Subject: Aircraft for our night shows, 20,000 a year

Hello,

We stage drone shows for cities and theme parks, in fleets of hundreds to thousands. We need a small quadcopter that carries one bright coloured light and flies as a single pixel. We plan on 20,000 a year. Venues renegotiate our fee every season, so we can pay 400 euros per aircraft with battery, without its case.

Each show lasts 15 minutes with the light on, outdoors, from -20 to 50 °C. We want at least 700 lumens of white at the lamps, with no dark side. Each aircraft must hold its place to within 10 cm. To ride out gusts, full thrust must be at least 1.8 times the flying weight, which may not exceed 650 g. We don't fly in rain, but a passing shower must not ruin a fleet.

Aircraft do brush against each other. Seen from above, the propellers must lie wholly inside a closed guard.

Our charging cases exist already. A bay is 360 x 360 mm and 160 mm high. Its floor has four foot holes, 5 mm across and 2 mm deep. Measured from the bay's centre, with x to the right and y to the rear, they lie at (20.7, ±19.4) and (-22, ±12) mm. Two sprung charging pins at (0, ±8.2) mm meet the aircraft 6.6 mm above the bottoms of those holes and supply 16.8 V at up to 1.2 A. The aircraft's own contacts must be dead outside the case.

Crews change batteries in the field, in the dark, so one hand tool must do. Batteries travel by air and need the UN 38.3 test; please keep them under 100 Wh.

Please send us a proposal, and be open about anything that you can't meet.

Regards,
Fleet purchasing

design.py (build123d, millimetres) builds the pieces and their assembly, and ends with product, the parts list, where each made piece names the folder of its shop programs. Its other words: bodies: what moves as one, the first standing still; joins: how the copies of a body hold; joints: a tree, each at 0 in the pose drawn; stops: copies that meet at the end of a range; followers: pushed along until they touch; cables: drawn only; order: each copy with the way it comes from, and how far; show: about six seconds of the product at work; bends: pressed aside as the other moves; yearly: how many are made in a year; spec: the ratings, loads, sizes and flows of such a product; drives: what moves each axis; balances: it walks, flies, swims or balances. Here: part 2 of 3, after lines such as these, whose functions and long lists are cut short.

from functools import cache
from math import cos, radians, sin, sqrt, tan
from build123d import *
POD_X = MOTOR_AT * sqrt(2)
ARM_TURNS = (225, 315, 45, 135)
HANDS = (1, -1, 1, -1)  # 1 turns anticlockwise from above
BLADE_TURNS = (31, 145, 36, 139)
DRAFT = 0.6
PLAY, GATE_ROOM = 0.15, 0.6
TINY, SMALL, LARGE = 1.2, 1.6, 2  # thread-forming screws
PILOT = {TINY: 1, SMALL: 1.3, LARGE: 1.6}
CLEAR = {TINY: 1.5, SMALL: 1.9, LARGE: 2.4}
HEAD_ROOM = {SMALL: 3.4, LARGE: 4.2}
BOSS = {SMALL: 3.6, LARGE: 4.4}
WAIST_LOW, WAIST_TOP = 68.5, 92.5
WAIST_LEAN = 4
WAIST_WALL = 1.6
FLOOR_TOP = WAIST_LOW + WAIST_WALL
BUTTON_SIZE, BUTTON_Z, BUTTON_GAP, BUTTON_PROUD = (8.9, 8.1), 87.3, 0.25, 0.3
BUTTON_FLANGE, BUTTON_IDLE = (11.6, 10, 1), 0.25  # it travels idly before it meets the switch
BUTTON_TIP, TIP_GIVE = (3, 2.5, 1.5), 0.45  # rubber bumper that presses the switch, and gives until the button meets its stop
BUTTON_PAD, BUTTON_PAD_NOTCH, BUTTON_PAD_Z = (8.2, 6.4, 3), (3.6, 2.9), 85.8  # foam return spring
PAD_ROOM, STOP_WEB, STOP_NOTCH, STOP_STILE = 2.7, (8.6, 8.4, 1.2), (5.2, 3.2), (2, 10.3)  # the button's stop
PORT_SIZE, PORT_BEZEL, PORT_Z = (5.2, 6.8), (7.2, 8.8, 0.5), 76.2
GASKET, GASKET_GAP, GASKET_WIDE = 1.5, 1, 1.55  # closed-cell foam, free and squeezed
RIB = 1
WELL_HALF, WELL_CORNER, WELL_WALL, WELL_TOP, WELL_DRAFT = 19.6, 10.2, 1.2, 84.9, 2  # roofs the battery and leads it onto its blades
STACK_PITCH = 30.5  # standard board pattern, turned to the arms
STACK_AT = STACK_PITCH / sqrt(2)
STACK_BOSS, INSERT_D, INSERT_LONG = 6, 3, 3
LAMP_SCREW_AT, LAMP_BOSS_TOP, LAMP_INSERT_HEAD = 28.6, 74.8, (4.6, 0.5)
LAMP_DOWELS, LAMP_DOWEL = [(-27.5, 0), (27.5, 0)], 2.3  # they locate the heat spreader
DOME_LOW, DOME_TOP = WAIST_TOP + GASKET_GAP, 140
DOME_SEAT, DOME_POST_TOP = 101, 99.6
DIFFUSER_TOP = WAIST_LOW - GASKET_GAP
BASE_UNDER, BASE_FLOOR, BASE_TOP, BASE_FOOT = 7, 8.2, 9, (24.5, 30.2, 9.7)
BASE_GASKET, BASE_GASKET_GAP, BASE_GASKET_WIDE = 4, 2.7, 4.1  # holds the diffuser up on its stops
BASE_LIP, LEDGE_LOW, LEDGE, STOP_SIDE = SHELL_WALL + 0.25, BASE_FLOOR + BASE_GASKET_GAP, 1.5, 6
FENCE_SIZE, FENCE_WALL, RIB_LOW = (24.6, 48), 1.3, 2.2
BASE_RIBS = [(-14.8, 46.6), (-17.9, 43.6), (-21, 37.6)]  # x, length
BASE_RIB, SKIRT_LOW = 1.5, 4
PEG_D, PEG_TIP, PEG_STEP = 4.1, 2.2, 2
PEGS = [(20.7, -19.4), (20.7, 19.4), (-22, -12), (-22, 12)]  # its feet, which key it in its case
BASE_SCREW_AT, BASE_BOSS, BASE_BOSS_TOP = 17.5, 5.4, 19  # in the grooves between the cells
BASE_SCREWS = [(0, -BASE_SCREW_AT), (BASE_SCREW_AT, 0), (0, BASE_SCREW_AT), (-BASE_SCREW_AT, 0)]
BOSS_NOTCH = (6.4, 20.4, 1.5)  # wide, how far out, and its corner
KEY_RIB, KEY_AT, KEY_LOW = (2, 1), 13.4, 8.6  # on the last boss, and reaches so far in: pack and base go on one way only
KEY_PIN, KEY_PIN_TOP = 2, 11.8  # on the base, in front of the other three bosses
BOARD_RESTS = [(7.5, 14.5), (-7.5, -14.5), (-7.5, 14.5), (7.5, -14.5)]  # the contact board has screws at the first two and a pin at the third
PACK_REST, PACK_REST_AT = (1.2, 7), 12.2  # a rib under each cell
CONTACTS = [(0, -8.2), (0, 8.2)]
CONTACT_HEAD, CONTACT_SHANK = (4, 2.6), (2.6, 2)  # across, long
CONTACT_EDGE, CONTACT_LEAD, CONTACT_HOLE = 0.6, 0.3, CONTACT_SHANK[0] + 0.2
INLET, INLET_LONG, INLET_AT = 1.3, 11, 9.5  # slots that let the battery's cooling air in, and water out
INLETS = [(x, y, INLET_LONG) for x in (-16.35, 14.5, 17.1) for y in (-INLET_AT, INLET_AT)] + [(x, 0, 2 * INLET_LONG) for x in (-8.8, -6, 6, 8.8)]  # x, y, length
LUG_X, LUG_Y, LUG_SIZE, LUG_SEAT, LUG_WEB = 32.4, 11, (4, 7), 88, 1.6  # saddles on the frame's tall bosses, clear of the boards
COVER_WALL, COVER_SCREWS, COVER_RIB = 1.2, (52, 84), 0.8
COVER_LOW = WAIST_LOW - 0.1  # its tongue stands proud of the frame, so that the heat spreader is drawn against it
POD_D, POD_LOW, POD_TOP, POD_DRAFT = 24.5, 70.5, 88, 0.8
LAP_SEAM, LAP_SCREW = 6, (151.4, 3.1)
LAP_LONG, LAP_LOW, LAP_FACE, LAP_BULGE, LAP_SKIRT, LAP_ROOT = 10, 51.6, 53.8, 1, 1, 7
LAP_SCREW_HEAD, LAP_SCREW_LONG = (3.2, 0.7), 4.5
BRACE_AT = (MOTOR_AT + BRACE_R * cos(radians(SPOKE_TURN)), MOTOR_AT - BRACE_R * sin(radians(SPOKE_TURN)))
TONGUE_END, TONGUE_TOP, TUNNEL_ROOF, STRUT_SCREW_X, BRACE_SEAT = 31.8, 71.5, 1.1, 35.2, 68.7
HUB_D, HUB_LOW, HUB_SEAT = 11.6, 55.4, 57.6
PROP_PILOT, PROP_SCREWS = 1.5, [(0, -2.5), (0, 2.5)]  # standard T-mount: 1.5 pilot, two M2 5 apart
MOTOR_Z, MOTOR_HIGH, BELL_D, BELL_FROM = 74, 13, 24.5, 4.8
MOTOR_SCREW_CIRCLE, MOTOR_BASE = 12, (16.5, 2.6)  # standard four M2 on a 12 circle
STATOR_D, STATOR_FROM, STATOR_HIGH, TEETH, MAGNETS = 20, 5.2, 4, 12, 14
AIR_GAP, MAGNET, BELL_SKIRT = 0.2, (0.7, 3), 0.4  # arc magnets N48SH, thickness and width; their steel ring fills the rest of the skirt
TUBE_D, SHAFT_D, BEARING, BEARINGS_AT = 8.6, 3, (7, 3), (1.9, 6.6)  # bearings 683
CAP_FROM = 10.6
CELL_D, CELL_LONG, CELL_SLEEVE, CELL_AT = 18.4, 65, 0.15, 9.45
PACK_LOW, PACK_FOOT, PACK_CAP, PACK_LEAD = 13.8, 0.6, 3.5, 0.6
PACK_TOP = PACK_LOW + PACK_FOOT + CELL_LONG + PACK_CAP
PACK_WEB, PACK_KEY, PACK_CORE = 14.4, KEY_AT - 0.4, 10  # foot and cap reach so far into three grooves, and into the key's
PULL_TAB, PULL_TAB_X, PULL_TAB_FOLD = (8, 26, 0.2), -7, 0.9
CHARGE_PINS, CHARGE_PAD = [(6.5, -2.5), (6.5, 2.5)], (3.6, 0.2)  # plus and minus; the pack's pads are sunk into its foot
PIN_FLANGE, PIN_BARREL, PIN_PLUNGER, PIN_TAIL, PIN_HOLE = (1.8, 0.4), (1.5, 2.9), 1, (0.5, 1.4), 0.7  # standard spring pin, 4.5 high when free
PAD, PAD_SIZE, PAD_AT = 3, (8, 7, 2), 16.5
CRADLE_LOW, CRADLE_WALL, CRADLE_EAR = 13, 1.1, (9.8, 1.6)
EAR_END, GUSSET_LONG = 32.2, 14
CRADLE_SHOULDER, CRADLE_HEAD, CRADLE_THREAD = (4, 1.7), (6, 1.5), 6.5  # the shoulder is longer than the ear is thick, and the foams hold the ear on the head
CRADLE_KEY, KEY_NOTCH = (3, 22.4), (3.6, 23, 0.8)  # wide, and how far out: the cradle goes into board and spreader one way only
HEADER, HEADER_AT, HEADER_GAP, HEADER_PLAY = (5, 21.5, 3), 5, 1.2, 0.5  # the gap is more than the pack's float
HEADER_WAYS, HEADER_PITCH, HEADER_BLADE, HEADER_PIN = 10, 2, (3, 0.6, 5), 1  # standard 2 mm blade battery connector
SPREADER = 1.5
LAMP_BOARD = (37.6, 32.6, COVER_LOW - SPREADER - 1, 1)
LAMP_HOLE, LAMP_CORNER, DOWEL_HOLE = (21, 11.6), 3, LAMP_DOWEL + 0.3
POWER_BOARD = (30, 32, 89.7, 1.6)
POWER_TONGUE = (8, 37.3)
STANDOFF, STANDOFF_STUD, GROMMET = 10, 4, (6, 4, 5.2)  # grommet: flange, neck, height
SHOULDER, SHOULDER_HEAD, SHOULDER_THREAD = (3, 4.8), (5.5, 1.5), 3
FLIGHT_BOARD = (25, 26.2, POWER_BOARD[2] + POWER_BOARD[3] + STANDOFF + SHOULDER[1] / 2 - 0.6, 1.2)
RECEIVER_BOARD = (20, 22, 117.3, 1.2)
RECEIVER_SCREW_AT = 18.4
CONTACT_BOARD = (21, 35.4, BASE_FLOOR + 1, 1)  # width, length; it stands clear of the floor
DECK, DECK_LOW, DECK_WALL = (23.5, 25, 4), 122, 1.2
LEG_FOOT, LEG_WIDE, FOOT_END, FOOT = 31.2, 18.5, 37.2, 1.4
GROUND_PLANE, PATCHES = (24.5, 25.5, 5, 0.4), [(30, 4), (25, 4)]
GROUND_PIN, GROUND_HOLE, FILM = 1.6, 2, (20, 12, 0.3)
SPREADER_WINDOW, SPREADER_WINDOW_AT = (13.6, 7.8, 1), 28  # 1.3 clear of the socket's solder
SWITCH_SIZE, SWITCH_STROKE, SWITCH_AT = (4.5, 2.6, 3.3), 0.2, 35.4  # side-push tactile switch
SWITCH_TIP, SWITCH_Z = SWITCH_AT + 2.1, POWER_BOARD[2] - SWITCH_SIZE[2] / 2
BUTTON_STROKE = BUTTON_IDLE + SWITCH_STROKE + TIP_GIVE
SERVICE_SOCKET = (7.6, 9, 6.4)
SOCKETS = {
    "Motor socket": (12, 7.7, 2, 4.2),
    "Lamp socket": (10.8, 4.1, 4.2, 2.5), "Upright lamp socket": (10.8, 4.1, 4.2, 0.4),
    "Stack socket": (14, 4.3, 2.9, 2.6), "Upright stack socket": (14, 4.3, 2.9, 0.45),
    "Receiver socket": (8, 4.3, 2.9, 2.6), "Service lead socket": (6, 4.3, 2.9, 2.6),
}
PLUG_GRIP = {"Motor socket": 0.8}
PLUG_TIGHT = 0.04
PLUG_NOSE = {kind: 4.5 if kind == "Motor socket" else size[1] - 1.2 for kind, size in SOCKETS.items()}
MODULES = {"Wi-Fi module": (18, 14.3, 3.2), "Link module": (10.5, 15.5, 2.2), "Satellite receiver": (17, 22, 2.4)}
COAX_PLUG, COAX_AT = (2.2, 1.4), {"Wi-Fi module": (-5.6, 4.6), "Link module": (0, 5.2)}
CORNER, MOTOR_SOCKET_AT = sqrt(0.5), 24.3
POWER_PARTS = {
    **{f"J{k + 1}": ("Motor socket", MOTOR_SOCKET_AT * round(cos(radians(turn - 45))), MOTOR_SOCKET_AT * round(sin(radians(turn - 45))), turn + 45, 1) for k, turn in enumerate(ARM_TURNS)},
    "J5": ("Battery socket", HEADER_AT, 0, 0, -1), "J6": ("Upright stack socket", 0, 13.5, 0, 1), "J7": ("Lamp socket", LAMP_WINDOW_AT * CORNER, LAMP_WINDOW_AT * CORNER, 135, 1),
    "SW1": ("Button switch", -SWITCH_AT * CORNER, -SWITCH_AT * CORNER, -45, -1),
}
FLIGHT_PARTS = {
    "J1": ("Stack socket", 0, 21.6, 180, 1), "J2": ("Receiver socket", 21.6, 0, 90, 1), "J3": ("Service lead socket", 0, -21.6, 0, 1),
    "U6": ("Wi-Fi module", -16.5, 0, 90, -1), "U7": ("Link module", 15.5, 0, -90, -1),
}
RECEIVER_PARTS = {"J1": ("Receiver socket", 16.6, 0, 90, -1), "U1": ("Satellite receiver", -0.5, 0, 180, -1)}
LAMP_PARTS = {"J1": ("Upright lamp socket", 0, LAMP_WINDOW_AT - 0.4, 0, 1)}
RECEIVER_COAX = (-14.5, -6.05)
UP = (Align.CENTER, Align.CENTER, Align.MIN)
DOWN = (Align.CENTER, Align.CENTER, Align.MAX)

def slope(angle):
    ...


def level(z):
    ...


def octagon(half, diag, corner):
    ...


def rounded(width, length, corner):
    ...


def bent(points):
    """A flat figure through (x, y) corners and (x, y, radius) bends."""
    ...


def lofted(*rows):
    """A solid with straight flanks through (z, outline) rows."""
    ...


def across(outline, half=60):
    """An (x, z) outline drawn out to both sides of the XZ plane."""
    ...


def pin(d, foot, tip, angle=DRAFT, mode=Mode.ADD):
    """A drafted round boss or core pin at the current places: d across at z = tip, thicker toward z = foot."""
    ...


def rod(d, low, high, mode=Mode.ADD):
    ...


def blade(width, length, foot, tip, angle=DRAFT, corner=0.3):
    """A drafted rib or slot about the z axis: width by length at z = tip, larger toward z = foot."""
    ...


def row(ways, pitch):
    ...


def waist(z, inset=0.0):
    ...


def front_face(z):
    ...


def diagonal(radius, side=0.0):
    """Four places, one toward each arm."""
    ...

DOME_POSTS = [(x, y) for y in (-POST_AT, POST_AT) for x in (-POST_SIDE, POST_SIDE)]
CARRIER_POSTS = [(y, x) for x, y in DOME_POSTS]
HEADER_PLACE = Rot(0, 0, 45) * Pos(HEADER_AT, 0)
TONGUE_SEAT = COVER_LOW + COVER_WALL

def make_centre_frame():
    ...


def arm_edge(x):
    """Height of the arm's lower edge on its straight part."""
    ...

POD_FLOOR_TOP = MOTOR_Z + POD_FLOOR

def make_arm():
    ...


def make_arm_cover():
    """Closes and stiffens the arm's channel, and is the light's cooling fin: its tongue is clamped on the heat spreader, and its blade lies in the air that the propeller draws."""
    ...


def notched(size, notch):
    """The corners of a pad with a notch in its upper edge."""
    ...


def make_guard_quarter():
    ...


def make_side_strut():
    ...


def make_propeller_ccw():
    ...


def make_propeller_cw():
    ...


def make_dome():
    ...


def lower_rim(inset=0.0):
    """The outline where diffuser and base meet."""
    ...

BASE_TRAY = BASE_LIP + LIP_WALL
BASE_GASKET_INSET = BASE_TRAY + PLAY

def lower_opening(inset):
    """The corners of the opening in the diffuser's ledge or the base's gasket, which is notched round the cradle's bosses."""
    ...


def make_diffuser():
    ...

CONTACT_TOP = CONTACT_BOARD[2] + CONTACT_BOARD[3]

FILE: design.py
@cache
def make_base():
    """The battery's door, which carries the charging contacts."""
    foot = lambda z, inset: (z, octagon(*[s - 0.1 - inset for s in BASE_FOOT]))
    less = (BASE_UNDER - SKIRT_LOW) * slope(1)
    with BuildPart() as skirt:  # round the ribs
        add(lofted(foot(SKIRT_LOW, less), foot(BASE_UNDER, 0)))
        add(lofted(foot(SKIRT_LOW, FENCE_WALL - less), foot(BASE_UNDER, FENCE_WALL)), mode=Mode.SUBTRACT)
        split(bisect_by=Plane.YZ.offset(0.5 - FENCE_SIZE[0] / 2), keep=Keep.BOTTOM)
    with BuildPart() as base:
        add(lofted((BASE_UNDER, octagon(*BASE_FOOT)), (BASE_TOP - 0.5, lower_rim()), (BASE_TOP, lower_rim())))
        extrude(level(BASE_TOP) * lower_rim(BASE_LIP), amount=LEDGE_LOW - 0.4 - BASE_TOP)
        extrude(level(BASE_FLOOR) * lower_rim(BASE_TRAY), amount=5, mode=Mode.SUBTRACT)
        add(blade(*FENCE_SIZE, BASE_UNDER, RIB_LOW, 4, 2))  # fence round the contacts
        add(blade(*[s - 2 * FENCE_WALL for s in FENCE_SIZE], RIB_LOW - 0.1, BASE_UNDER, 1, 1), mode=Mode.SUBTRACT)
        add(skirt.part)
        for x, length in BASE_RIBS:
            add(Pos(x, 0) * blade(BASE_RIB, length, BASE_UNDER, RIB_LOW, 1, 0.7))
        last_x, last_length = BASE_RIBS[-1]
        add(Pos(last_x, 0) * blade(BASE_RIB - 0.1, last_length + 2.4, BASE_UNDER, SKIRT_LOW + 0.1, 1, 0.6))  # ties the last rib to the skirt
        with Locations(*PEGS):
            pin(PEG_D, BASE_FLOOR, PEG_STEP, 1)
            pin(PEG_TIP, PEG_STEP, 0, 12)
        with Locations(*BASE_SCREWS):
            rod(CLEAR[LARGE], BASE_UNDER, BASE_FLOOR, Mode.SUBTRACT)
            pin(HEAD_ROOM[LARGE], 0, BASE_UNDER, 1, Mode.SUBTRACT)
        with Locations(*CONTACTS):
            rod(CONTACT_HEAD[0] + 0.6, BASE_UNDER, BASE_FLOOR, Mode.SUBTRACT)
        with BuildSketch(level(BASE_UNDER)):
            for x, y, length in INLETS:
                with Locations((x, y)):
                    SlotOverall(length, INLET, rotation=90)
        extrude(amount=BASE_FLOOR - BASE_UNDER, mode=Mode.SUBTRACT)
        with PolarLocations(KEY_AT, 3, -90, 270):
            pin(KEY_PIN, BASE_FLOOR, KEY_PIN_TOP, 2)
        with GridLocations(2 * PACK_REST_AT, 2 * CELL_AT, 2, 2):
            add(blade(*PACK_REST, BASE_FLOOR, PACK_LOW))
        with Locations(*BOARD_RESTS):
            pin(BOSS[SMALL], BASE_FLOOR, CONTACT_BOARD[2], 3)
        with Locations(BOARD_RESTS[2]):
            pin(CLEAR[SMALL] - 0.4, CONTACT_BOARD[2], CONTACT_TOP + 0.5, 3)
        with Locations(*BOARD_RESTS[:2]):
            pin(BOSS[SMALL], BASE_UNDER, SKIRT_LOW - 0.6, 2)
            pin(PILOT[SMALL] - 0.05, CONTACT_BOARD[2], SKIRT_LOW + 0.5, mode=Mode.SUBTRACT)
    return base.part


EAR_TOP = LAMP_BOARD[2] - CRADLE_SHOULDER[1] + CRADLE_EAR[1]


def cradle_line(z, grow=0.0):
    less = (WAIST_LOW - z) * slope(DRAFT) - grow
    return level(z) * rounded(2 * (WELL_HALF - less), 2 * (WELL_HALF - less), WELL_CORNER - less)


def cradle_cup(low, high, grow=0.0):
    """The cradle's inside, or with grow a skin further out; it narrows downward."""
    return Solid.extrude_taper(-cradle_line(high, grow).face(), (0, 0, low - high), DRAFT)


@cache
def make_battery_cradle():
    """A white sleeve that the pack slides up, which carries the base and throws the light outward."""
    top, ear_low = EAR_TOP, EAR_TOP - CRADLE_EAR[1]
    with BuildPart() as room:
        add(cradle_cup(CRADLE_LOW, WAIST_LOW))
        rod(2 * EAR_END, BASE_UNDER, CRADLE_LOW)
        with Locations(*BASE_SCREWS):
            pin(BASE_BOSS - 0.1, CRADLE_LOW, BASE_FLOOR, 1.2, Mode.SUBTRACT)
            pin(BASE_BOSS - 0.2, CRADLE_LOW, BASE_BOSS_TOP, 1.2, Mode.SUBTRACT)
        for tip in (KEY_LOW, 2 * CRADLE_LOW - KEY_LOW):
            add(Pos(-KEY_AT - KEY_RIB[0] / 2, 0) * blade(*KEY_RIB, CRADLE_LOW, tip), mode=Mode.SUBTRACT)
    with BuildPart() as cradle:
        add(cradle_cup(BASE_FLOOR, top, CRADLE_WALL))
        extrude(cradle_line(top, CRADLE_WALL), amount=COVER_LOW - 0.3 - top)  # pilot in board and spreader
        with Locations((0, -CRADLE_KEY[1], top)):
            Box(CRADLE_KEY[0], 2.5, COVER_LOW - 0.3 - top, align=(Align.CENTER, Align.MIN, Align.MIN))
        with BuildSketch(level(ear_low)):
            with Locations(*diagonal(EAR_END - 6)):
                RectangleRounded(12, CRADLE_EAR[0], 1.5)
        extrude(amount=CRADLE_EAR[1])
        gusset = lofted((ear_low - GUSSET_LONG, Pos(-3, 0) * rounded(1, RIB, 0.3)), (ear_low, rounded(8, RIB + 0.4, 0.3)))
        with Locations(*diagonal(LAMP_SCREW_AT - 5.2)):  # a flat behind each screw, and a gusset on each side of it
            add(blade(2.6, CRADLE_EAR[0] - 1.8, ear_low, ear_low - GUSSET_LONG + 2))
        for side in (-1, 1):
            with Locations(*diagonal(LAMP_SCREW_AT - 2.8, side * (CRADLE_EAR[0] / 2 - RIB + 0.1))):
                add(gusset)
        add(room.part, mode=Mode.SUBTRACT)
        with Locations(*diagonal(LAMP_SCREW_AT)):
            rod(CRADLE_SHOULDER[0] + 2 * PLAY, ear_low, top, Mode.SUBTRACT)
        with Locations(*BASE_SCREWS):
            rod(INSERT_D, BASE_FLOOR, BASE_FLOOR + INSERT_LONG, Mode.SUBTRACT)
            pin(INSERT_D - 0.2, BASE_FLOOR + INSERT_LONG, CRADLE_LOW, 2, Mode.SUBTRACT)
            pin(INSERT_D - 0.1, BASE_BOSS_TOP, CRADLE_LOW, 1, Mode.SUBTRACT)
    return cradle.part


DECK_TOP = DECK_LOW + DECK_WALL
GROUND_PINS = diagonal(DECK[1] - 2.5)[1::2]
RECEIVER_TOP = RECEIVER_BOARD[2] + RECEIVER_BOARD[3]


def carrier_side(inset=0.0):
    """The carrier from the front, filled down to its feet: its outside, or with an inset its inside."""
    half = [(DECK[0] - inset, DECK_TOP - inset), (LEG_FOOT - inset, WAIST_TOP + FOOT - 1.15 * inset), (FOOT_END + 20 * inset, WAIST_TOP + FOOT - 1.15 * inset), (FOOT_END + 20 * inset, WAIST_TOP - 1 - 30 * inset)]
    return bent(half + [(-x, z) for x, z in reversed(half)])


@cache
def make_antenna_carrier():
    """A bridge over the board stack."""
    with BuildPart() as carrier:
        add(across(carrier_side()))
        add(blade(2 * FOOT_END + 2, LEG_WIDE - 0.6, WAIST_TOP, DECK_TOP), mode=Mode.INTERSECT)
        add(across(carrier_side(DECK_WALL)), mode=Mode.SUBTRACT)
        extrude(level(DECK_LOW) * octagon(DECK[0] - 0.3, *DECK[1:]), amount=DECK_WALL)
        with PolarLocations(RECEIVER_SCREW_AT, 4):
            pin(BOSS[SMALL], DECK_LOW, RECEIVER_TOP)
            rod(PILOT[SMALL], RECEIVER_TOP, DECK_TOP, Mode.SUBTRACT)
        with Locations(*GROUND_PINS):  # pins for the ground plane
            pin(GROUND_PIN, DECK_TOP, DECK_TOP + 1.2, 6)
        with Locations(*CARRIER_POSTS):
            rod(CLEAR[SMALL], WAIST_TOP, WAIST_TOP + FOOT, Mode.SUBTRACT)
        with BuildSketch(level(WAIST_TOP)):  # lets a driver reach the struts' screws
            with PolarLocations(STRUT_SCREW_X + 2, 2):
                SlotCenterToCenter(4, HEAD_ROOM[SMALL])
        extrude(amount=FOOT, mode=Mode.SUBTRACT)
    return carrier.part


BUTTON_BACK = front_face(BUTTON_PAD_Z).offset(-WAIST_WALL - BUTTON_FLANGE[2])
TIP_PLACE = Pos(0, -SWITCH_TIP - BUTTON_IDLE - BUTTON_TIP[2], SWITCH_Z) * Rot(90, 0, 0)
STOP_PLACE = front_face(PORT_Z).offset(-WAIST_WALL - BUTTON_FLANGE[2] - PAD_ROOM).location * Pos(0, SERVICE_SOCKET[1] / 2)


@cache
def make_button():
    face = front_face(BUTTON_Z)
    with BuildPart() as button:
        with BuildSketch(Plane(face.origin - Vector(0, BUTTON_PROUD, 0), face.x_dir, face.z_dir)):
            RectangleRounded(*BUTTON_SIZE, 1.45)
        extrude(amount=BUTTON_PROUD + WAIST_WALL + BUTTON_FLANGE[2] / 2, dir=(0, 1, 0))
        fillet(button.faces().sort_by(Axis.Y)[0].edges(), 0.25)
        with BuildSketch(face.offset(-WAIST_WALL)):
            RectangleRounded(*BUTTON_FLANGE[:2], 0.8)
        extrude(amount=BUTTON_FLANGE[2], dir=(0, 1, 0))
        with Locations(TIP_PLACE):  # seat for the bumper
            rod(BUTTON_TIP[0] + 0.2, 0, 0.6)
    return button.part


def make_button_tip():
    with BuildPart() as tip:
        Cone(BUTTON_TIP[1] / 2, BUTTON_TIP[0] / 2, BUTTON_TIP[2], align=DOWN)
    return tip.part


@cache
def make_button_stop():
    """Drops in behind the button and stands on the service socket. Its web backs the foam pad, and its stiles lead a hard push into the dome's posts."""
    wide, high, web = STOP_WEB
    with BuildPart() as stop:
        extrude(level(-web) * Pos(0, high / 2) * bent(notched(STOP_WEB, STOP_NOTCH)), amount=web)
        with BuildSketch(level(-web)):
            with GridLocations(wide + STOP_STILE[0] - 0.1, 0, 2, 1):
                Rectangle(STOP_STILE[0] + 0.1, STOP_STILE[1], align=(Align.CENTER, Align.MIN))
        extrude(amount=web + PAD_ROOM - BUTTON_STROKE * cos(radians(WAIST_LEAN)))
        with Locations(*[STOP_PLACE.inverse() * Pos(x, y) for x, y in DOME_POSTS[:2]]):
            pin(BOSS[SMALL] + 0.45, FLOOR_TOP, DOME_POST_TOP, mode=Mode.SUBTRACT)
    return stop.part


def make_button_pad():
    """Holds the button's flange against the wall, which closes the gap round it."""
    with BuildPart() as pad:
        extrude(bent(notched(BUTTON_PAD, BUTTON_PAD_NOTCH)), amount=BUTTON_PAD[2])
    return pad.part


def gasket(outside, inside, thickness):
    with BuildPart() as seal:
        with BuildSketch():
            add(outside)
            add(inside, mode=Mode.SUBTRACT)
        extrude(amount=thickness)
    return seal.part


def make_dome_gasket():
    return gasket(waist(WAIST_TOP), waist(WAIST_TOP, GASKET_WIDE), GASKET)


def make_diffuser_gasket():
    return gasket(waist(WAIST_LOW), waist(WAIST_LOW, GASKET_WIDE), GASKET)


def make_base_gasket():
    return gasket(lower_rim(BASE_GASKET_INSET), bent(lower_opening(BASE_GASKET_INSET + BASE_GASKET_WIDE)), BASE_GASKET)


def make_motor_base():
    """The motor's pieces stand on its mounting face, with the propeller's seat toward +z."""
    with BuildPart() as base:
        with BuildSketch():
            Circle(MOTOR_BASE[0] / 2)
            with PolarLocations(MOTOR_BASE[0] / 2 + 0.6, 4):
                Circle(3.2, mode=Mode.SUBTRACT)
        extrude(amount=MOTOR_BASE[1])
        rod(TUBE_D, 0, BEARINGS_AT[1] + BEARING[1])
        rod(BEARING[0] - 1, 0, MOTOR_HIGH, Mode.SUBTRACT)
        rod(BEARING[0], 0, BEARINGS_AT[0] + BEARING[1], Mode.SUBTRACT)
        rod(BEARING[0], BEARINGS_AT[1], MOTOR_HIGH, Mode.SUBTRACT)
        with PolarLocations(MOTOR_SCREW_CIRCLE / 2, 4, 45):
            rod(2, 0, MOTOR_BASE[1], Mode.SUBTRACT)
    return base.part


def make_motor_stator():
    with BuildPart() as stator:
        with BuildSketch(level(STATOR_FROM)):
            Circle(STATOR_D / 2)
            Circle(STATOR_D / 2 - 0.7, mode=Mode.SUBTRACT)
            with PolarLocations(STATOR_D / 2, TEETH, 180 / TEETH):
                Rectangle(3, 1, mode=Mode.SUBTRACT)
            with PolarLocations(STATOR_D / 2 - 2.9, TEETH):
                Rectangle(5, 1.4)
            Circle(TUBE_D / 2 + 1.1)
            Circle(TUBE_D / 2, mode=Mode.SUBTRACT)
        extrude(amount=STATOR_HIGH)
    return stator.part


def make_motor_winding():
    root, tip = TUBE_D / 2 + 1.1, STATOR_D / 2 - 0.9
    with BuildPart() as coil:
        with BuildSketch(Plane.YZ.offset(root).shift_origin((root, 0, STATOR_FROM + STATOR_HIGH / 2))):
            RectangleRounded(2.6, STATOR_HIGH + 1.6, 1)
        with BuildSketch(Plane.YZ.offset(tip).shift_origin((tip, 0, STATOR_FROM + STATOR_HIGH / 2))):
            RectangleRounded(3.8, STATOR_HIGH + 2.2, 1.2)
        loft()
        with Locations((root, 0, STATOR_FROM)):
            Box(STATOR_D, 1.4, STATOR_HIGH, align=UP, mode=Mode.SUBTRACT)
    with BuildPart() as winding:
        with PolarLocations(0, TEETH):
            add(coil.part)
        with Locations((0, 0, STATOR_FROM - 0.9)):  # wires from coil to coil
            Torus(root + 0.5, 0.45)
    return winding.part


def make_motor_bearing_outer():
    with BuildPart() as ring:
        rod(BEARING[0], 0, BEARING[1])
        rod(4.4, 0, BEARING[1], Mode.SUBTRACT)
        rod(BEARING[0] - 1.2, 0, 0.3, Mode.SUBTRACT)
        rod(BEARING[0] - 1.2, BEARING[1] - 0.3, BEARING[1], Mode.SUBTRACT)
    return ring.part


def make_motor_bearing_inner():
    with BuildPart() as ring:
        rod(4.3, 0, BEARING[1])
        rod(SHAFT_D, 0, BEARING[1], Mode.SUBTRACT)
    return ring.part


def make_motor_magnets():
    """Fourteen magnets on their steel ring."""
    face = STATOR_D / 2 + AIR_GAP
    with BuildPart() as ring:
        with BuildSketch(level(STATOR_FROM - 0.2)):
            Circle(BELL_D / 2 - BELL_SKIRT)
            Circle(face + MAGNET[0], mode=Mode.SUBTRACT)
            with PolarLocations(face + MAGNET[0] / 2, MAGNETS):
                Rectangle(2 * MAGNET[0], MAGNET[1])
            Circle(face, mode=Mode.SUBTRACT)
        extrude(amount=STATOR_HIGH + 0.4)
    return ring.part


def make_motor_bell():
    with BuildPart() as bell:
        rod(BELL_D, BELL_FROM, MOTOR_HIGH - 0.5)
        fillet(bell.edges().group_by(Axis.Z)[-1], 1.6)
        rod(BELL_D - 2 * BELL_SKIRT, BELL_FROM, STATOR_FROM + STATOR_HIGH + 0.2, Mode.SUBTRACT)
        rod(STATOR_D + 1.5, BELL_FROM, CAP_FROM + 0.5, Mode.SUBTRACT)
        with BuildSketch(level(CAP_FROM)):
            with PolarLocations(7.5, 6):
                Trapezoid(6.6, 4.2, 62, rotation=90)
            fillet(vertices(), 0.8)
        extrude(amount=3, mode=Mode.SUBTRACT)
        rod(8.6, BEARINGS_AT[1] + BEARING[1] + 0.4, MOTOR_HIGH)
        rod(4.2, BEARINGS_AT[1] + BEARING[1], MOTOR_HIGH)  # shoulder that carries the thrust
        rod(SHAFT_D, 1, MOTOR_HIGH)
        rod(4.2, BEARINGS_AT[0] - 0.5, BEARINGS_AT[0])  # retainer
        rod(PROP_PILOT, MOTOR_HIGH, MOTOR_HIGH + 2.8)
        chamfer(bell.edges().group_by(Axis.Z)[-1], 0.3)
        with Locations(*PROP_SCREWS):
            rod(2, BEARINGS_AT[1] + BEARING[1] + 0.05, MOTOR_HIGH, Mode.SUBTRACT)
    return bell.part


def lamp_opening():
    """The corners of the opening in light board and spreader, with the notch for the cradle's key."""
    (half, corner), (wide, reach, radius) = LAMP_HOLE, KEY_NOTCH
    side = [(wide / 2, -reach, radius), (wide / 2, -half, radius), (half, -half, corner), (half, half, corner)]
    return side + [(-x, y, r) for x, y, r in reversed(side)]


def lamp_outline():
    with BuildSketch() as outline:
        add(octagon(*LAMP_BOARD[:2], LAMP_CORNER))
        add(bent(lamp_opening()), mode=Mode.SUBTRACT)
        with Locations(*diagonal(LAMP_SCREW_AT)):
            Circle(CLEAR[LARGE] / 2, mode=Mode.SUBTRACT)
    return outline.sketch


def make_heat_spreader():
    """Leads the heat of the LEDs to the four arm covers, and its anodising insulates the board."""
    with BuildPart() as spreader:
        with BuildSketch():
            add(lamp_outline())
            with Locations(*LAMP_DOWELS):
                Circle(DOWEL_HOLE / 2, mode=Mode.SUBTRACT)
            with Locations((0, SPREADER_WINDOW_AT)):
                RectangleRounded(*SPREADER_WINDOW, mode=Mode.SUBTRACT)
        extrude(amount=SPREADER)
    return spreader.part

def make_ground_plane():
    """Lies under the satellite antenna."""
    with BuildPart() as plane:
        with BuildSketch():
            add(octagon(*GROUND_PLANE[:3]))
            with Locations(*GROUND_PINS):
                Circle(GROUND_HOLE / 2, mode=Mode.SUBTRACT)
        extrude(amount=GROUND_PLANE[3])
    return plane.part


def make_battery_pad():
    """One over each cell holds the pack down on the base."""
    with BuildPart() as pad:
        extrude(rounded(*PAD_SIZE), amount=PAD)
    return pad.part


def make_charging_contact():
    with BuildPart() as contact:
        rod(CONTACT_HEAD[0], -CONTACT_HEAD[1], 0)
        fillet(contact.edges().group_by(Axis.Z)[0], CONTACT_EDGE)
        rod(CONTACT_SHANK[0], 0, CONTACT_SHANK[1])
        chamfer(contact.edges().group_by(Axis.Z)[-1], CONTACT_LEAD)
    return contact.part


def board(outline, thickness, holes, d):
    with BuildPart() as bare:
        with BuildSketch():
            add(outline)
            with Locations(*holes):
                Circle(d / 2, mode=Mode.SUBTRACT)
        extrude(amount=thickness)
    return bare.part


STACK_HOLES = [(x * STACK_PITCH / 2, y * STACK_PITCH / 2) for x in (-1, 1) for y in (-1, 1)]
RECEIVER_HOLES = [(x * RECEIVER_SCREW_AT * CORNER, y * RECEIVER_SCREW_AT * CORNER) for x in (-1, 1) for y in (-1, 1)]


def make_power_board():
    with BuildSketch() as outline:
        add(octagon(*POWER_BOARD[:2], 1.5))
        with Locations(Rot(0, 0, 225)):  # tongue for the button's switch
            RectangleRounded(POWER_TONGUE[1], POWER_TONGUE[0], 0.6, align=(Align.MIN, Align.CENTER))
        fillet(outline.vertices().filter_by(lambda v: abs(v.X + v.Y + POWER_BOARD[1] / CORNER) < 0.01 and abs(v.X - v.Y) < POWER_TONGUE[0]), 0.6)
        with Locations(*[(HEADER_AT, y) for y in row(HEADER_WAYS, HEADER_PITCH)]):
            Circle(HEADER_PIN / 2, mode=Mode.SUBTRACT)
    return board(outline.sketch, POWER_BOARD[3], STACK_HOLES, 2.2)


def make_flight_board():
    return board(octagon(*FLIGHT_BOARD[:2], 1.5), FLIGHT_BOARD[3], STACK_HOLES, GROMMET[1])


def make_receiver_board():
    return board(octagon(*RECEIVER_BOARD[:2], 1.5), RECEIVER_BOARD[3], RECEIVER_HOLES, CLEAR[SMALL])


def make_light_board():
    with BuildPart() as bare:
        extrude(lamp_outline(), amount=LAMP_BOARD[3])
    return bare.part


def make_contact_board():
    with BuildSketch() as outline:
        x, y, notch, foot = CONTACT_BOARD[0] / 2, CONTACT_BOARD[1] / 2, BOSS_NOTCH[0] / 2, KEY_AT - KEY_PIN / 2 - 0.6
        half = [(notch, -foot, 1), (notch, -y, 1), (x, -y, 1.5), (x, y, 1.5), (notch, y, 1), (notch, foot, 1)]
        add(bent(half + [(-u, v, r) for u, v, r in reversed(half)]))
        with Locations(*CONTACTS):
            Circle(CONTACT_HOLE / 2, mode=Mode.SUBTRACT)
        with Locations(*CHARGE_PINS):
            Circle(PIN_HOLE / 2, mode=Mode.SUBTRACT)
    return board(outline.sketch, CONTACT_BOARD[3], BOARD_RESTS[:3], CLEAR[SMALL])


def make_battery_pack():
    """Four sleeved 18650 cells between a foot and a cap, which holds their protection board and its blade receptacle. Air passes between them."""
    high, mouth = PACK_TOP - PACK_LOW, POWER_BOARD[2] - HEADER[2] - HEADER_GAP - PACK_LOW
    wide, long, film = PULL_TAB
    with BuildPart() as pack:
        with GridLocations(2 * CELL_AT, 2 * CELL_AT, 2, 2):
            rod(CELL_D + 2 * CELL_SLEEVE, 0, high)
        chamfer(pack.edges().group_by(Axis.Z)[-1], PACK_LEAD)
        for low, thick in ((0, PACK_FOOT), (high - PACK_CAP, PACK_CAP)):
            with BuildSketch(level(low)):
                with Locations((-PACK_KEY, 0)):
                    Rectangle(PACK_KEY + PACK_WEB, 2 * PACK_WEB, align=(Align.MIN, Align.CENTER))
                Circle(PACK_CORE / 2, mode=Mode.SUBTRACT)
            extrude(amount=thick)
        with Locations(HEADER_PLACE * Pos(0, 0, mouth)):
            Box(*HEADER[:2], mouth - high + PACK_CAP, align=DOWN)
            with GridLocations(0, HEADER_PITCH, 1, HEADER_WAYS):
                Box(HEADER_BLADE[0] + 0.8, *HEADER_BLADE[1:], align=DOWN, mode=Mode.SUBTRACT)
        with Locations(*CHARGE_PINS):
            rod(CHARGE_PAD[0], 0, CHARGE_PAD[1], Mode.SUBTRACT)
        with Locations((PULL_TAB_X, long / 2, -PULL_TAB_FOLD)):  # pull tab, folded under the foot
            Box(wide, film, PULL_TAB_FOLD, align=(Align.CENTER, Align.MAX, Align.MIN))
            Box(wide, long, film, align=(Align.CENTER, Align.MAX, Align.MIN))
    return pack.part


def make_charge_pin():
    """Stands in the contact board, pressed in by half its stroke by the pack's pad."""
    with BuildPart() as spring_pin:
        rod(PIN_PLUNGER, 0, PACK_LOW + CHARGE_PAD[1] - CONTACT_TOP)
        fillet(spring_pin.edges().group_by(Axis.Z)[-1], 0.3)
        rod(PIN_BARREL[0], 0, PIN_BARREL[1])
        rod(PIN_FLANGE[0], 0, PIN_FLANGE[1])
        rod(PIN_TAIL[0], -PIN_TAIL[1], 0)
    return spring_pin.part


def make_battery_socket():
    """Hangs under the power board, and the pack slides onto its blades."""
    with BuildPart() as socket:
        Box(*HEADER, align=UP)
        with Locations(*[(0, y, HEADER[2]) for y in row(HEADER_WAYS, HEADER_PITCH)]):
            Box(*HEADER_BLADE, align=UP)
        chamfer(socket.edges().group_by(Axis.Z)[-1], 0.2)
    return socket.part


def plug_nose(kind, tight=0.0):
    """The keyed section that a socket and its plug share."""
    width, _, thick, _ = SOCKETS[kind]
    x, z, key = (width + tight) / 2 - 1, thick / 2 - 0.35, 0.3 * thick
    return Plane.XZ * bent([(-x, -z), (x, -z), (x, z - key), (x - key, z), (key - x, z), (-x, z - key)])


def make_socket(kind):
    """The middle of its mouth is the origin, and the plug comes from -y."""
    width, deep, thick, _ = SOCKETS[kind]
    with BuildPart() as socket:
        Box(width, deep, thick, align=(Align.CENTER, Align.MIN, Align.CENTER))
        extrude(plug_nose(kind), amount=PLUG_NOSE[kind], dir=(0, 1, 0), mode=Mode.SUBTRACT)
    return socket.part


def make_plug(kind):
    width, _, thick, _ = SOCKETS[kind]
    with BuildPart() as plug:
        extrude(plug_nose(kind, PLUG_TIGHT), amount=PLUG_NOSE[kind], dir=(0, 1, 0))
        Box(width - 1.8, PLUG_GRIP.get(kind, 1.5), thick - 0.3, align=(Align.CENTER, Align.MAX, Align.CENTER))
    return plug.part


def make_module(kind):
    width, length, high = MODULES[kind]
    with BuildPart() as module:
        Box(width, length, 0.8, align=UP)
        Box(width - 1.6, length - 1.6, high, align=UP)
        if kind in COAX_AT:  # a notch in the shield for the coaxial socket
            with Locations((*COAX_AT[kind], 0.8)):
                Box(4.6, 4.6, high, align=UP, mode=Mode.SUBTRACT)
                rod(COAX_PLUG[0] - 0.4, 0, 1)
    return module.part


def make_coax_socket():
    with BuildPart() as socket:
        Box(2.6, 2.6, 0.8, align=UP)
        rod(COAX_PLUG[0] - 0.4, 0, 1.8)
    return socket.part


def make_coax_plug():
    with BuildPart() as plug:
        rod(COAX_PLUG[0], 0, COAX_PLUG[1])
        rod(COAX_PLUG[0] - 0.4, 0, 0.8, Mode.SUBTRACT)
    return plug.part


def make_switch_body():
    with BuildPart() as body:
        Box(*SWITCH_SIZE, align=UP)
        with Locations((0, -SWITCH_SIZE[1] / 2, SWITCH_SIZE[2] / 2)):
            Box(2.1, 2 * (0.5 + SWITCH_STROKE), 1.3, mode=Mode.SUBTRACT)
    return body.part


def make_switch_plunger():
    with BuildPart() as plunger:
        with Locations((0, SWITCH_AT - SWITCH_TIP, SWITCH_SIZE[2] / 2)):
            Box(2, SWITCH_TIP - SWITCH_AT - SWITCH_SIZE[1] / 2 + 0.5, 1.2, align=(Align.CENTER, Align.MIN, Align.CENTER))
    return plunger.part


def make_service_socket():
    with BuildPart() as socket:
        Box(*SERVICE_SOCKET, align=DOWN)
        Box(PORT_SIZE[0] - 0.2, PORT_SIZE[1] - 1, SERVICE_SOCKET[2] - 1.6, align=DOWN, mode=Mode.SUBTRACT)
        with Locations((0, 0, -SERVICE_SOCKET[2] + 1.6)):
            with GridLocations(2, 2, 2, 2):
                Box(0.5, 0.5, 2.5, align=UP)
    return socket.part


def make_patch_antenna():
    with BuildPart() as antenna:
        z = 0
        for side, high in PATCHES:
            extrude(level(z) * rounded(side, side, 3), amount=high)
            z += high
    return antenna.part


def make_film_antenna():
    with BuildPart() as antenna:
        extrude(rounded(*FILM[:2], 1), amount=FILM[2])
    return antenna.part


def make_grommet():
    flange, neck, high = GROMMET
    with BuildPart() as grommet:
        rod(flange, 0, high)
        fillet(grommet.edges().filter_by(GeomType.CIRCLE), 0.6)
        rod(flange, (high - FLIGHT_BOARD[3]) / 2, (high + FLIGHT_BOARD[3]) / 2, Mode.SUBTRACT)
        rod(neck, 0, high)
        rod(SHOULDER[0], 0, high, Mode.SUBTRACT)
    return grommet.part


def make_standoff():
    with BuildPart() as standoff:
        with BuildSketch():
            RegularPolygon(2, 6, major_radius=False)
        extrude(amount=STANDOFF)
        rod(2, -STANDOFF_STUD, 0)
        rod(2, STANDOFF - STANDOFF_STUD - 1, STANDOFF, Mode.SUBTRACT)
    return standoff.part


def make_insert(head=None):
    with BuildPart() as insert:
        rod(INSERT_D, -INSERT_LONG, 0)
        if head:
            rod(head[0], -head[1], 0)
        rod(2, -INSERT_LONG, 0, Mode.SUBTRACT)
    return insert.part


def make_tapping_screw(d, length):
    with BuildPart() as screw:
        rod(1.9 * d, 0, 0.83 * d)
        fillet(screw.edges().group_by(Axis.Z)[-1], 0.33 * d)
        rod(d, 0.8 * d - length, 0)
        with Locations((0, 0, -length)):
            Cone(0.1 * d, d / 2, 0.8 * d, align=UP)
        with Locations((0, 0, 0.83 * d), Pos(0, 0, 0.83 * d) * Rot(0, 0, 90)):
            Box(d, 0.25 * d, d, mode=Mode.SUBTRACT)
    return screw.part


def make_lap_screw():
    with BuildPart() as screw:
        rod(LAP_SCREW_HEAD[0], 0, LAP_SCREW_HEAD[1])
        fillet(screw.edges().group_by(Axis.Z)[-1], 0.3)
        rod(SMALL, -LAP_SCREW_LONG, 0)
        chamfer(screw.edges().group_by(Axis.Z)[0], 0.2)
        with Locations((0, 0, LAP_SCREW_HEAD[1]), Pos(0, 0, LAP_SCREW_HEAD[1]) * Rot(0, 0, 90)):
            Box(SMALL, 0.25 * SMALL, 1, mode=Mode.SUBTRACT)
    return screw.part


def make_cap_screw(length):
    with BuildPart() as screw:
        rod(3.8, 0, 2)
        chamfer(screw.edges().group_by(Axis.Z)[-1], 0.15)
        rod(2, -length, 0)
        chamfer(screw.edges().group_by(Axis.Z)[0], 0.24)
        with BuildSketch(level(2)):
            RegularPolygon(0.75, 6, major_radius=False)
        extrude(amount=-1.1, mode=Mode.SUBTRACT)
    return screw.part


def make_shoulder_screw(shoulder, head, thread):
    """Seats on its shoulder, so that its clamping force passes by the grommet or ear under its head."""
    with BuildPart() as screw:
        rod(head[0], shoulder[1], shoulder[1] + head[1])
        rod(shoulder[0], 0, shoulder[1])
        rod(2, -thread, 0)
        chamfer(screw.edges().group_by(Axis.Z)[0], 0.24)
        with BuildSketch(level(shoulder[1] + head[1])):
            RegularPolygon(0.75, 6, major_radius=False)
        extrude(amount=-1.1, mode=Mode.SUBTRACT)
    return screw.part


# Places of the copies
FLIP = Rot(180, 0, 0)
ARMS = [Rot(0, 0, turn) for turn in ARM_TURNS]
QUARTERS = [Rot(0, 0, turn - 45) for turn in ARM_TURNS]
SIDES = [Rot(0, 0, 0), Rot(0, 0, 180)]
PODS = [arm * Pos(POD_X, 0) for arm in ARMS]
MOTORS = [pod * Pos(0, 0, MOTOR_Z) * FLIP for pod in PODS]
HUBS = [pod * Rot(0, 0, blades - turn) for pod, blades, turn in zip(PODS, BLADE_TURNS, ARM_TURNS)]
BELLS = [hub * Pos(0, 0, MOTOR_Z) * FLIP for hub in HUBS]
POWER, FLIGHT, RECEIVER = (Pos(0, 0, size[2]) * Rot(0, 0, 45) for size in (POWER_BOARD, FLIGHT_BOARD, RECEIVER_BOARD))
LAMP, CONTACT = Pos(0, 0, LAMP_BOARD[2]), Pos(0, 0, CONTACT_BOARD[2])
BOARDS = {"Power board": (POWER, POWER_BOARD, POWER_PARTS), "Flight board": (FLIGHT, FLIGHT_BOARD, FLIGHT_PARTS), "Receiver board": (RECEIVER, RECEIVER_BOARD, RECEIVER_PARTS),
          "Light board": (LAMP, LAMP_BOARD, LAMP_PARTS)}


def places(kind):
    """Where each part of that kind stands on its board; for a socket, the middle of its mouth."""
    found = []
    for place, size, parts in BOARDS.values():
        for _, x, y, turn, side in (part for part in parts.values() if part[0] == kind):
            at = place * Pos(x, y, size[3] * (side > 0)) * Rot(0, 0, turn) * Rot(0, 90 - 90 * side, 0)
            if kind in SOCKETS:
                _, deep, thick, mouth = SOCKETS[kind]
                if kind.startswith("Upright"):
                    at *= Pos(0, mouth, deep) * Rot(-90, 0, 0)
                else:
                    at *= Pos(0, -mouth, thick / 2)
            found.append(at)
    return found


RECEIVER_COAX_PLACE = RECEIVER * Pos(*RECEIVER_COAX) * FLIP
COAX_PLUGS = [*(places(kind)[0] * Pos(*COAX_AT[kind], 1) for kind in COAX_AT), RECEIVER_COAX_PLACE * Pos(0, 0, 1)]
LEG_WAY = Vector(DECK[0] - LEG_FOOT, 0, DECK_TOP - WAIST_TOP - FOOT).normalized()
FILMS = [side * Plane(Vector(LEG_FOOT, 0, WAIST_TOP + FOOT) + LEG_WAY * (FILM[0] / 2 + 5), x_dir=LEG_WAY, z_dir=(LEG_WAY.Z, 0, -LEG_WAY.X)).location for side in reversed(SIDES)]
SERVICE = front_face(PORT_Z).offset(-WAIST_WALL).location
STANDOFF_LOW = POWER_BOARD[2] + POWER_BOARD[3]
STACK = [Rot(0, 0, 90 * k) * Pos(STACK_AT, 0) for k in range(4)]

if __name__ == "__main__":
    arm, cover, guard, strut, contact, lap_screw = make_arm(), make_arm_cover(), make_guard_quarter(), make_side_strut(), make_charging_contact(), make_lap_screw()
    base, stator, winding, magnets, bell = make_motor_base(), make_motor_stator(), make_motor_winding(), make_motor_magnets(), make_motor_bell()
    outer_ring, inner_ring = make_motor_bearing_outer(), make_motor_bearing_inner()
    tiny_screw, small_screw, large_screw = make_tapping_screw(TINY, 3.5), make_tapping_screw(SMALL, 5), make_tapping_screw(LARGE, 6)
    motor_screw, propeller_screw = make_cap_screw(4), make_cap_screw(6)
    damper_screw, cradle_screw = make_shoulder_screw(SHOULDER, SHOULDER_HEAD, SHOULDER_THREAD), make_shoulder_screw(CRADLE_SHOULDER, CRADLE_HEAD, CRADLE_THREAD)
    insert, lamp_insert, standoff, grommet = make_insert(), make_insert(LAMP_INSERT_HEAD), make_standoff(), make_grommet()
    film, coax_plug, battery_pad, charge_pin = make_film_antenna(), make_coax_plug(), make_battery_pad(), make_charge_pin()
    socket, plug = {kind: make_socket(kind) for kind in SOCKETS}, {kind: make_plug(kind) for kind in SOCKETS}
    assembly = Compound(children=[
        Location() * make_centre_frame(),  # Centre frame-1
        Location() * make_dome(),  # Dome-1
        Location() * make_diffuser(),  # Diffuser-1
        Location() * make_base(),  # Base-1
        Location() * make_button(),  # Button-1
        BUTTON_BACK.offset(-BUTTON_PAD[2]).location * make_button_pad(),  # Button pad-1
        TIP_PLACE * make_button_tip(),  # Button tip-1
        STOP_PLACE * make_button_stop(),  # Button stop-1
        Pos(0, 0, DOME_LOW - GASKET) * make_dome_gasket(),  # Dome gasket-1
        Pos(0, 0, DIFFUSER_TOP) * make_diffuser_gasket(),  # Diffuser gasket-1
        Pos(0, 0, BASE_FLOOR) * make_base_gasket(),  # Base gasket-1
        Location() * make_battery_cradle(),  # Battery cradle-1
        Location() * make_antenna_carrier(),  # Antenna carrier-1
        *[at * arm for at in ARMS],  # Arm
        *[at * cover for at in ARMS],  # Arm cover
        *[at * guard for at in QUARTERS],  # Guard quarter
        *[at * strut for at in SIDES],  # Side strut
        *[at * make_propeller_ccw() for at in HUBS[::2]],  # Propeller CCW
        *[at * make_propeller_cw() for at in HUBS[1::2]],  # Propeller CW
        *[at * base for at in MOTORS],  # Motor base
        *[at * stator for at in MOTORS],  # Motor stator
        *[at * winding for at in MOTORS],  # Motor winding
        *[at * Pos(0, 0, z) * outer_ring for at in MOTORS for z in BEARINGS_AT],  # Motor bearing outer ring
        *[at * Pos(0, 0, z) * inner_ring for at in BELLS for z in BEARINGS_AT],  # Motor bearing inner ring
        *[at * magnets for at in BELLS],  # Motor magnet ring
        *[at * bell for at in BELLS],  # Motor bell
        Pos(0, 0, PACK_LOW) * make_battery_pack(),  # Battery pack-1
        *[at * Pos(0, 0, WELL_TOP - PAD) * battery_pad for at in diagonal(PAD_AT)],  # Battery pad
        Pos(0, 0, COVER_LOW - SPREADER) * make_heat_spreader(),  # Heat spreader-1
        POWER * make_power_board(),  # Power board-1
        FLIGHT * make_flight_board(),  # Flight board-1
        RECEIVER * make_receiver_board(),  # Receiver board-1
        LAMP * make_light_board(),  # Light board-1
        CONTACT * make_contact_board(),  # Contact board-1
        *[CONTACT * Pos(x, y) * contact for x, y in CONTACTS],  # Charging contact
        Pos(0, 0, DECK_TOP) * make_ground_plane(),  # Ground plane-1
        Pos(0, 0, DECK_TOP + GROUND_PLANE[3]) * make_patch_antenna(),  # Patch antenna-1
        *[at * film for at in FILMS],  # Film antenna
        places("Wi-Fi module")[0] * make_module("Wi-Fi module"),  # Wi-Fi module-1
        places("Link module")[0] * make_module("Link module"),  # Link module-1
        places("Satellite receiver")[0] * make_module("Satellite receiver"),  # Satellite receiver-1
        places("Button switch")[0] * make_switch_body(),  # Button switch-1
        places("Button switch")[0] * make_switch_plunger(),  # Button switch plunger-1
        SERVICE * make_service_socket(),  # Service socket-1
        RECEIVER_COAX_PLACE * make_coax_socket(),  # Coax socket-1
        *[at * coax_plug for at in COAX_PLUGS],  # Coax plug
        *[at * socket["Motor socket"] for at in places("Motor socket")],  # Motor socket
        *[at * plug["Motor socket"] for at in places("Motor socket")],  # Motor plug
        places("Battery socket")[0] * make_battery_socket(),  # Battery socket-1
        *[Pos(x, y, CONTACT_TOP) * charge_pin for x, y in CHARGE_PINS],  # Charge pin
        *[at * socket["Lamp socket"] for at in places("Lamp socket")],  # Lamp socket
        *[at * socket["Upright lamp socket"] for at in places("Upright lamp socket")],  # Upright lamp socket
        *[at * plug["Lamp socket"] for at in places("Lamp socket") + places("Upright lamp socket")],  # Lamp plug
        *[at * socket["Stack socket"] for at in places("Stack socket")],  # Stack socket
        *[at * socket["Upright stack socket"] for at in places("Upright stack socket")],  # Upright stack socket
        *[at * plug["Stack socket"] for at in places("Stack socket") + places("Upright stack socket")],  # Stack plug
        *[at * socket["Receiver socket"] for at in places("Receiver socket")],  # Receiver socket
        *[at * plug["Receiver socket"] for at in places("Receiver socket")],  # Receiver plug
        *[at * socket["Service lead socket"] for at in places("Service lead socket")],  # Service lead socket
        *[at * plug["Service lead socket"] for at in places("Service lead socket")],  # Service lead plug
        *[at * Pos(0, 0, POWER_BOARD[2]) * insert for at in STACK],  # Insert
        *[Pos(x, y, BASE_FLOOR) * FLIP * insert for x, y in BASE_SCREWS],  # Base insert
        *[at * Pos(0, 0, TONGUE_SEAT) * FLIP * lamp_insert for at in diagonal(LAMP_SCREW_AT)],  # Lamp insert
        *[at * Pos(0, 0, STANDOFF_LOW) * standoff for at in STACK],  # Standoff with thread lock
        *[at * Pos(0, 0, STANDOFF_LOW + STANDOFF - (GROMMET[2] - SHOULDER[1]) / 2) * grommet for at in STACK],  # Damping grommet
        *[at * Pos(0, 0, STANDOFF_LOW + STANDOFF) * damper_screw for at in STACK],  # Damper screw with thread lock
        *[pod * Rot(0, 0, 45 + 90 * k) * Pos(MOTOR_SCREW_CIRCLE / 2, 0, POD_FLOOR_TOP) * motor_screw for pod in PODS for k in range(4)],  # Motor screw with thread lock
        *[hub * Pos(x, y, HUB_SEAT) * FLIP * propeller_screw for hub in HUBS for x, y in PROP_SCREWS],  # Propeller screw with thread lock
        *[at * Pos(LUG_X, y, LUG_SEAT + LUG_WEB) * large_screw for at in ARMS for y in (-LUG_Y, LUG_Y)],  # Arm screw
        *[at * Pos(0, 0, POD_TOP) * large_screw for at in PODS],  # Guard screw
        *[at * Pos(STRUT_SCREW_X, 0, TONGUE_TOP + TUNNEL_ROOF) * tiny_screw for at in SIDES],  # Strut screw
        *[at * Pos(0, 0, LAMP_BOARD[2]) * FLIP * cradle_screw for at in diagonal(LAMP_SCREW_AT)],  # Cradle screw
        *[Pos(x, y, BASE_UNDER) * FLIP * motor_screw for x, y in BASE_SCREWS],  # Base screw with nylon patch
        *[Pos(x, y, CONTACT_TOP) * small_screw for x, y in BOARD_RESTS[:2]],  # Contact board screw
        *[at * Pos(x, 0, arm_edge(x) - COVER_WALL) * FLIP * small_screw for at in ARMS for x in COVER_SCREWS],  # Cover screw
        *[at * Pos(BRACE_AT[0], k * BRACE_AT[1], BRACE_SEAT) * FLIP * small_screw for at in SIDES for k in (-1, 1)],  # Brace screw
        *[Pos(x, y, DOME_SEAT) * small_screw for x, y in DOME_POSTS],  # Dome screw
        *[Pos(x, y, WAIST_TOP + FOOT) * small_screw for x, y in CARRIER_POSTS],  # Carrier screw
        *[RECEIVER * Pos(x, y) * FLIP * small_screw for x, y in RECEIVER_HOLES],  # Receiver screw
        *[at * Pos(*LAP_SCREW, LAP_LOW) * FLIP * lap_screw for at in QUARTERS],  # Lap screw
    ])


def copies(name, first, last=None):
    """Names of the copies first to last of a piece; with one number, of that many."""
    return [f"{name}-{k}" for k in (range(first, last + 1) if last else range(1, first + 1))]


def spot(place, *point):
    return [round(v, 2) for v in (place * Pos(*point)).position]


def way(place, *direction):
    return [round(v, 3) for v in (place * Pos(*direction)).position - place.position]


def wire(d, colour, *steps):
    """A lead through (place, point, direction) steps."""
    return {"d": d, "finish": f"{colour} rubber", "through": [["frame", spot(place, *point), way(place, *direction)] for place, point, direction in steps]}


def out_of(kind, x=0.0, k=0):
    return places(kind)[k], (x, -PLUG_GRIP.get(kind, 1.5), 0), (0, -1, 0)


def into(kind, x=0.0, k=0):
    return *out_of(kind, x, k)[:2], (0, 1, 0)


def phase_wire(k, n):
    """From the power board's plug through root, arm and pod into the motor's base. The three lie above each other on one side of the arm's rib."""
    y, in_plug, z = 1.4 * (n - 1), (-3, 1, 3)[n], 81.6 - 1.5 * n
    steps = [((33.2, y, 88.4), (0, 0, -1)), ((32.4, y, 83.7), (0, 0, -1)), ((36.3, y, 79.8), (1, 0, 0)), ((COVER_SCREWS[0], 2.8, z), (1, 0, 0)), ((COVER_SCREWS[1], 2.5, z), (1, 0, 0)),
             ((94.2, y, 80.8), (1, 0, 0)), ((98.2, y, 76.8), (0, 0, -1)), ((102.2, y, 72.8), (1, 0, 0))]
    return wire(1.2, "black", out_of("Motor socket", in_plug, k), *[(ARMS[k], *step) for step in steps])


HERE, TURNED = Location(), Rot(0, 0, 45)
COLOURS = ("red", "black", "white", "yellow", "blue", "green")
RISE, FALL = (0, 0, 1), (0, 0, -1)
GREY, WHITE, BLACK, WHITE_FOAM = "#d0d1ce plastic", "#f1f0f5 plastic", "#1e1f22 plastic", "#e8e8ea foam"
MOTOR = "brushless outrunner motor 2004, 1500 KV, 4S, 8 A, propeller pilot 1.5, sensorless, two bearings 683"
SWITCH = "sealed side-push tactile switch 4.5 x 3.4 x 3.3, surface mount, 3.5 N"
tapped = lambda at, low, high: {"male": False, "d": 2, "pitch": 0.4, "from": [*at, low], "to": [*at, high]}
made = lambda folder, material, finish: {"folder": folder, "material": material, "finish": finish}
unit = lambda name, material, finish, grams, **more: {"bought": name, "material": material, "finish": finish, "grams": grams, **more}
connector = lambda name, grams, finish="#e9e4d4 plastic": unit(name, "PA6", finish, grams)
screw = lambda size: {"bought": size, "material": "stainless steel 304", "finish": "stainless steel"}
put = lambda names, direction, travel=30: {"put": names, "from": direction, "travel": travel}
plugged = lambda name, kind, k=0: {"put": [name], "path": [way(places(kind)[k], 0, -PLUG_NOSE[kind] - 0.2, 0), [0, 0, 40]]}
PLUGS = [*[(f"Motor plug-{k}", f"Motor socket-{k}") for k in range(1, 5)], ("Lamp plug-1", "Lamp socket-1"),
         ("Lamp plug-2", "Upright lamp socket-1"), ("Stack plug-1", "Stack socket-1"), ("Stack plug-2", "Upright stack socket-1"), ("Receiver plug-1", "Receiver socket-1"),
         ("Receiver plug-2", "Receiver socket-2"), ("Service lead plug-1", "Service lead socket-1"), ("Coax plug-1", "Wi-Fi module-1"), ("Coax plug-2", "Link module-1"), ("Coax plug-3", "Coax socket-1")]
SOLDERED = {"Power board-1": [*copies("Motor socket", 4), "Upright stack socket-1", "Lamp socket-1", "Battery socket-1", "Button switch-1"],
            "Flight board-1": ["Stack socket-1", "Receiver socket-1", "Service lead socket-1", "Wi-Fi module-1", "Link module-1"],
            "Receiver board-1": ["Receiver socket-2", "Satellite receiver-1", "Coax socket-1"], "Light board-1": ["Upright lamp socket-1"], "Contact board-1": [*copies("Charge pin", 2), *copies("Charging contact", 2)]}


def rotor_parts(k):
    return [f"Motor bell-{k}", f"Motor magnet ring-{k}", *copies("Motor bearing inner ring", 2 * k - 1, 2 * k)]


def propeller(k):
    return f"Propeller {'CCW' if HANDS[k - 1] > 0 else 'CW'}-{(k + 1) // 2}"


def arm_steps(k):
    motor = [f"Motor base-{k}", f"Motor stator-{k}", f"Motor winding-{k}", *copies("Motor bearing outer ring", 2 * k - 1, 2 * k), *rotor_parts(k)]
    return [{"put": [f"Arm-{k}"]}, put(motor, FALL), put(copies("Motor screw with thread lock", 4 * k - 3, 4 * k), RISE)]


def cover_step(k):
    """Up past the motor's bell, out into the pod's notch, and onto its seat."""
    return {"put": [f"Arm cover-{k}"], "path": [[0, 0, -1.3], way(ARMS[k - 1], -1.7, 0, 0), [0, 0, -30]]}


product = {
    "name": "Light show quadcopter drone",
    "yearly": 20000,
    "balances": True,
    "pieces": {
        "Centre frame": made("centre_frame", "PA6-GF30", GREY),
        "Arm": made("arm", "PA6-GF30", GREY),
        "Arm cover": made("arm_cover", "aluminium 1050-H14", "light grey anodised"),  # a film of thermal paste lies between its tongue and the heat spreader
        "Guard quarter": made("guard_quarter", "PA6-GF30", GREY),
        "Side strut": made("side_strut", "PA6-GF30", GREY),
        # Each propeller is balanced after moulding
        "Propeller CCW": made("propeller_ccw", "PA6-GF30", "#e6e6e3 plastic"),
        "Propeller CW": made("propeller_cw", "PA6-GF30", "#e6e6e3 plastic"),
        "Dome": made("dome", "PC", WHITE),
        "Diffuser": made("diffuser", "PC", WHITE),
        "Base": made("base", "PC-ABS", BLACK),
        "Button": made("button", "PC-ABS", GREY),
        "Button stop": made("button_stop", "PC-ABS", GREY),
        "Battery cradle": made("battery_cradle", "PC-ABS V0", "white plastic"),
        "Antenna carrier": made("antenna_carrier", "PC-ABS", "white plastic"),
        "Dome gasket": made("dome_gasket", "foam", WHITE_FOAM),
        "Diffuser gasket": made("diffuser_gasket", "foam", WHITE_FOAM),
        "Base gasket": made("base_gasket", "foam", "black foam"),
        "Button pad": made("button_pad", "foam", "black foam"),
        "Battery pad": made("battery_pad", "foam", "black foam"),
        "Heat spreader": made("heat_spreader", "aluminium 5052-H32", "black anodised"),  # a film of thermal paste lies between it and the light board
        "Ground plane": made("ground_plane", "aluminium 5052-H32", "aluminium"),
        "Charging contact": made("charging_contact", "brass C260", "gold"),
        "Power board": made("power_board", "FR4", "#1f6b3c plastic"),
        "Flight board": made("flight_board", "FR4", "#1f6b3c plastic"),
        "Receiver board": made("receiver_board", "FR4", "#1f6b3c plastic"),
        "Light board": made("light_board", "FR4", "white plastic"),
        "Contact board": made("contact_board", "FR4", "#1f6b3c plastic"),
        "Motor base": unit(MOTOR, "aluminium 7075", "black anodised", 1.3, threads=[tapped(spot(Rot(0, 0, 45 + 90 * k), MOTOR_SCREW_CIRCLE / 2, 0)[:2], 0, MOTOR_BASE[1]) for k in range(4)]),
        "Motor stator": unit(MOTOR, "electrical steel", "grey steel", 4),
        "Motor winding": unit(MOTOR, "copper", "copper", 3),
        "Motor bearing outer ring": unit(MOTOR, "bearing steel 100Cr6", "steel", 0.25),
        "Motor bearing inner ring": unit(MOTOR, "bearing steel 100Cr6", "steel", 0.1),
        "Motor magnet ring": unit(MOTOR, "steel and neodymium", "nickel", 3.3),
        "Motor bell": unit(MOTOR, "aluminium and steel", "#4a4741 anodised", 3.9, threads=[tapped(at, MOTOR_HIGH, BEARINGS_AT[1] + BEARING[1]) for at in PROP_SCREWS]),
        "Battery pack": unit("lithium-ion battery pack 4S1P 18650, 14.4 V 2.4 Ah, 34.6 Wh, 25 A, discharge from -20 to 75 C, with protection, balancing and SMBus gauge board, thermistor, 30 A fuse, "
                             "blade receptacle, pull tab, and two gold charge pads behind a 3 A fuse and an ideal diode", "lithium cells in PVC sleeve", "#3f58a8 plastic", 188),
        "Patch antenna": unit("active dual-band GNSS stacked ceramic patch antenna 30 x 30 x 8 with coaxial lead", "ceramic", "#c9b79a plastic", 20),
        "Film antenna": unit("adhesive film antenna 2.4 GHz 20 x 12 with coaxial lead", "polyimide", "black plastic", 0.3),
        "Button tip": {"bought": "FOOT 3x1.5"},
        "Wi-Fi module": unit("Wi-Fi module ESP32-C3-WROOM-02U, 3.3 V", "FR4 with nickel silver shield", "nickel", 1.6),
        "Link module": unit("2.4 GHz radio module MDBT50Q-U1MV2, 3.3 V", "FR4 with nickel silver shield", "nickel", 0.7),
        "Satellite receiver": unit("RTK GNSS receiver module ZED-F9P, 3.3 V", "FR4 with nickel silver shield", "nickel", 2),
        "Button switch": unit(SWITCH, "PA6", "black plastic", 0.1),
        "Button switch plunger": unit(SWITCH, "PA6", "grey plastic", 0.01),
        "Service socket": connector("potted service socket, 4 pins at 2 mm, with lead", 0.6, "#0c0c0c plastic"),
        "Coax socket": unit("U.FL coaxial socket", "brass", "gold", 0.02),
        "Coax plug": unit("U.FL coaxial plug", "brass", "gold", 0.02),
        "Motor socket": connector("Pico-Lock 2.0 socket, 4 ways, 6 A", 0.25, BLACK),
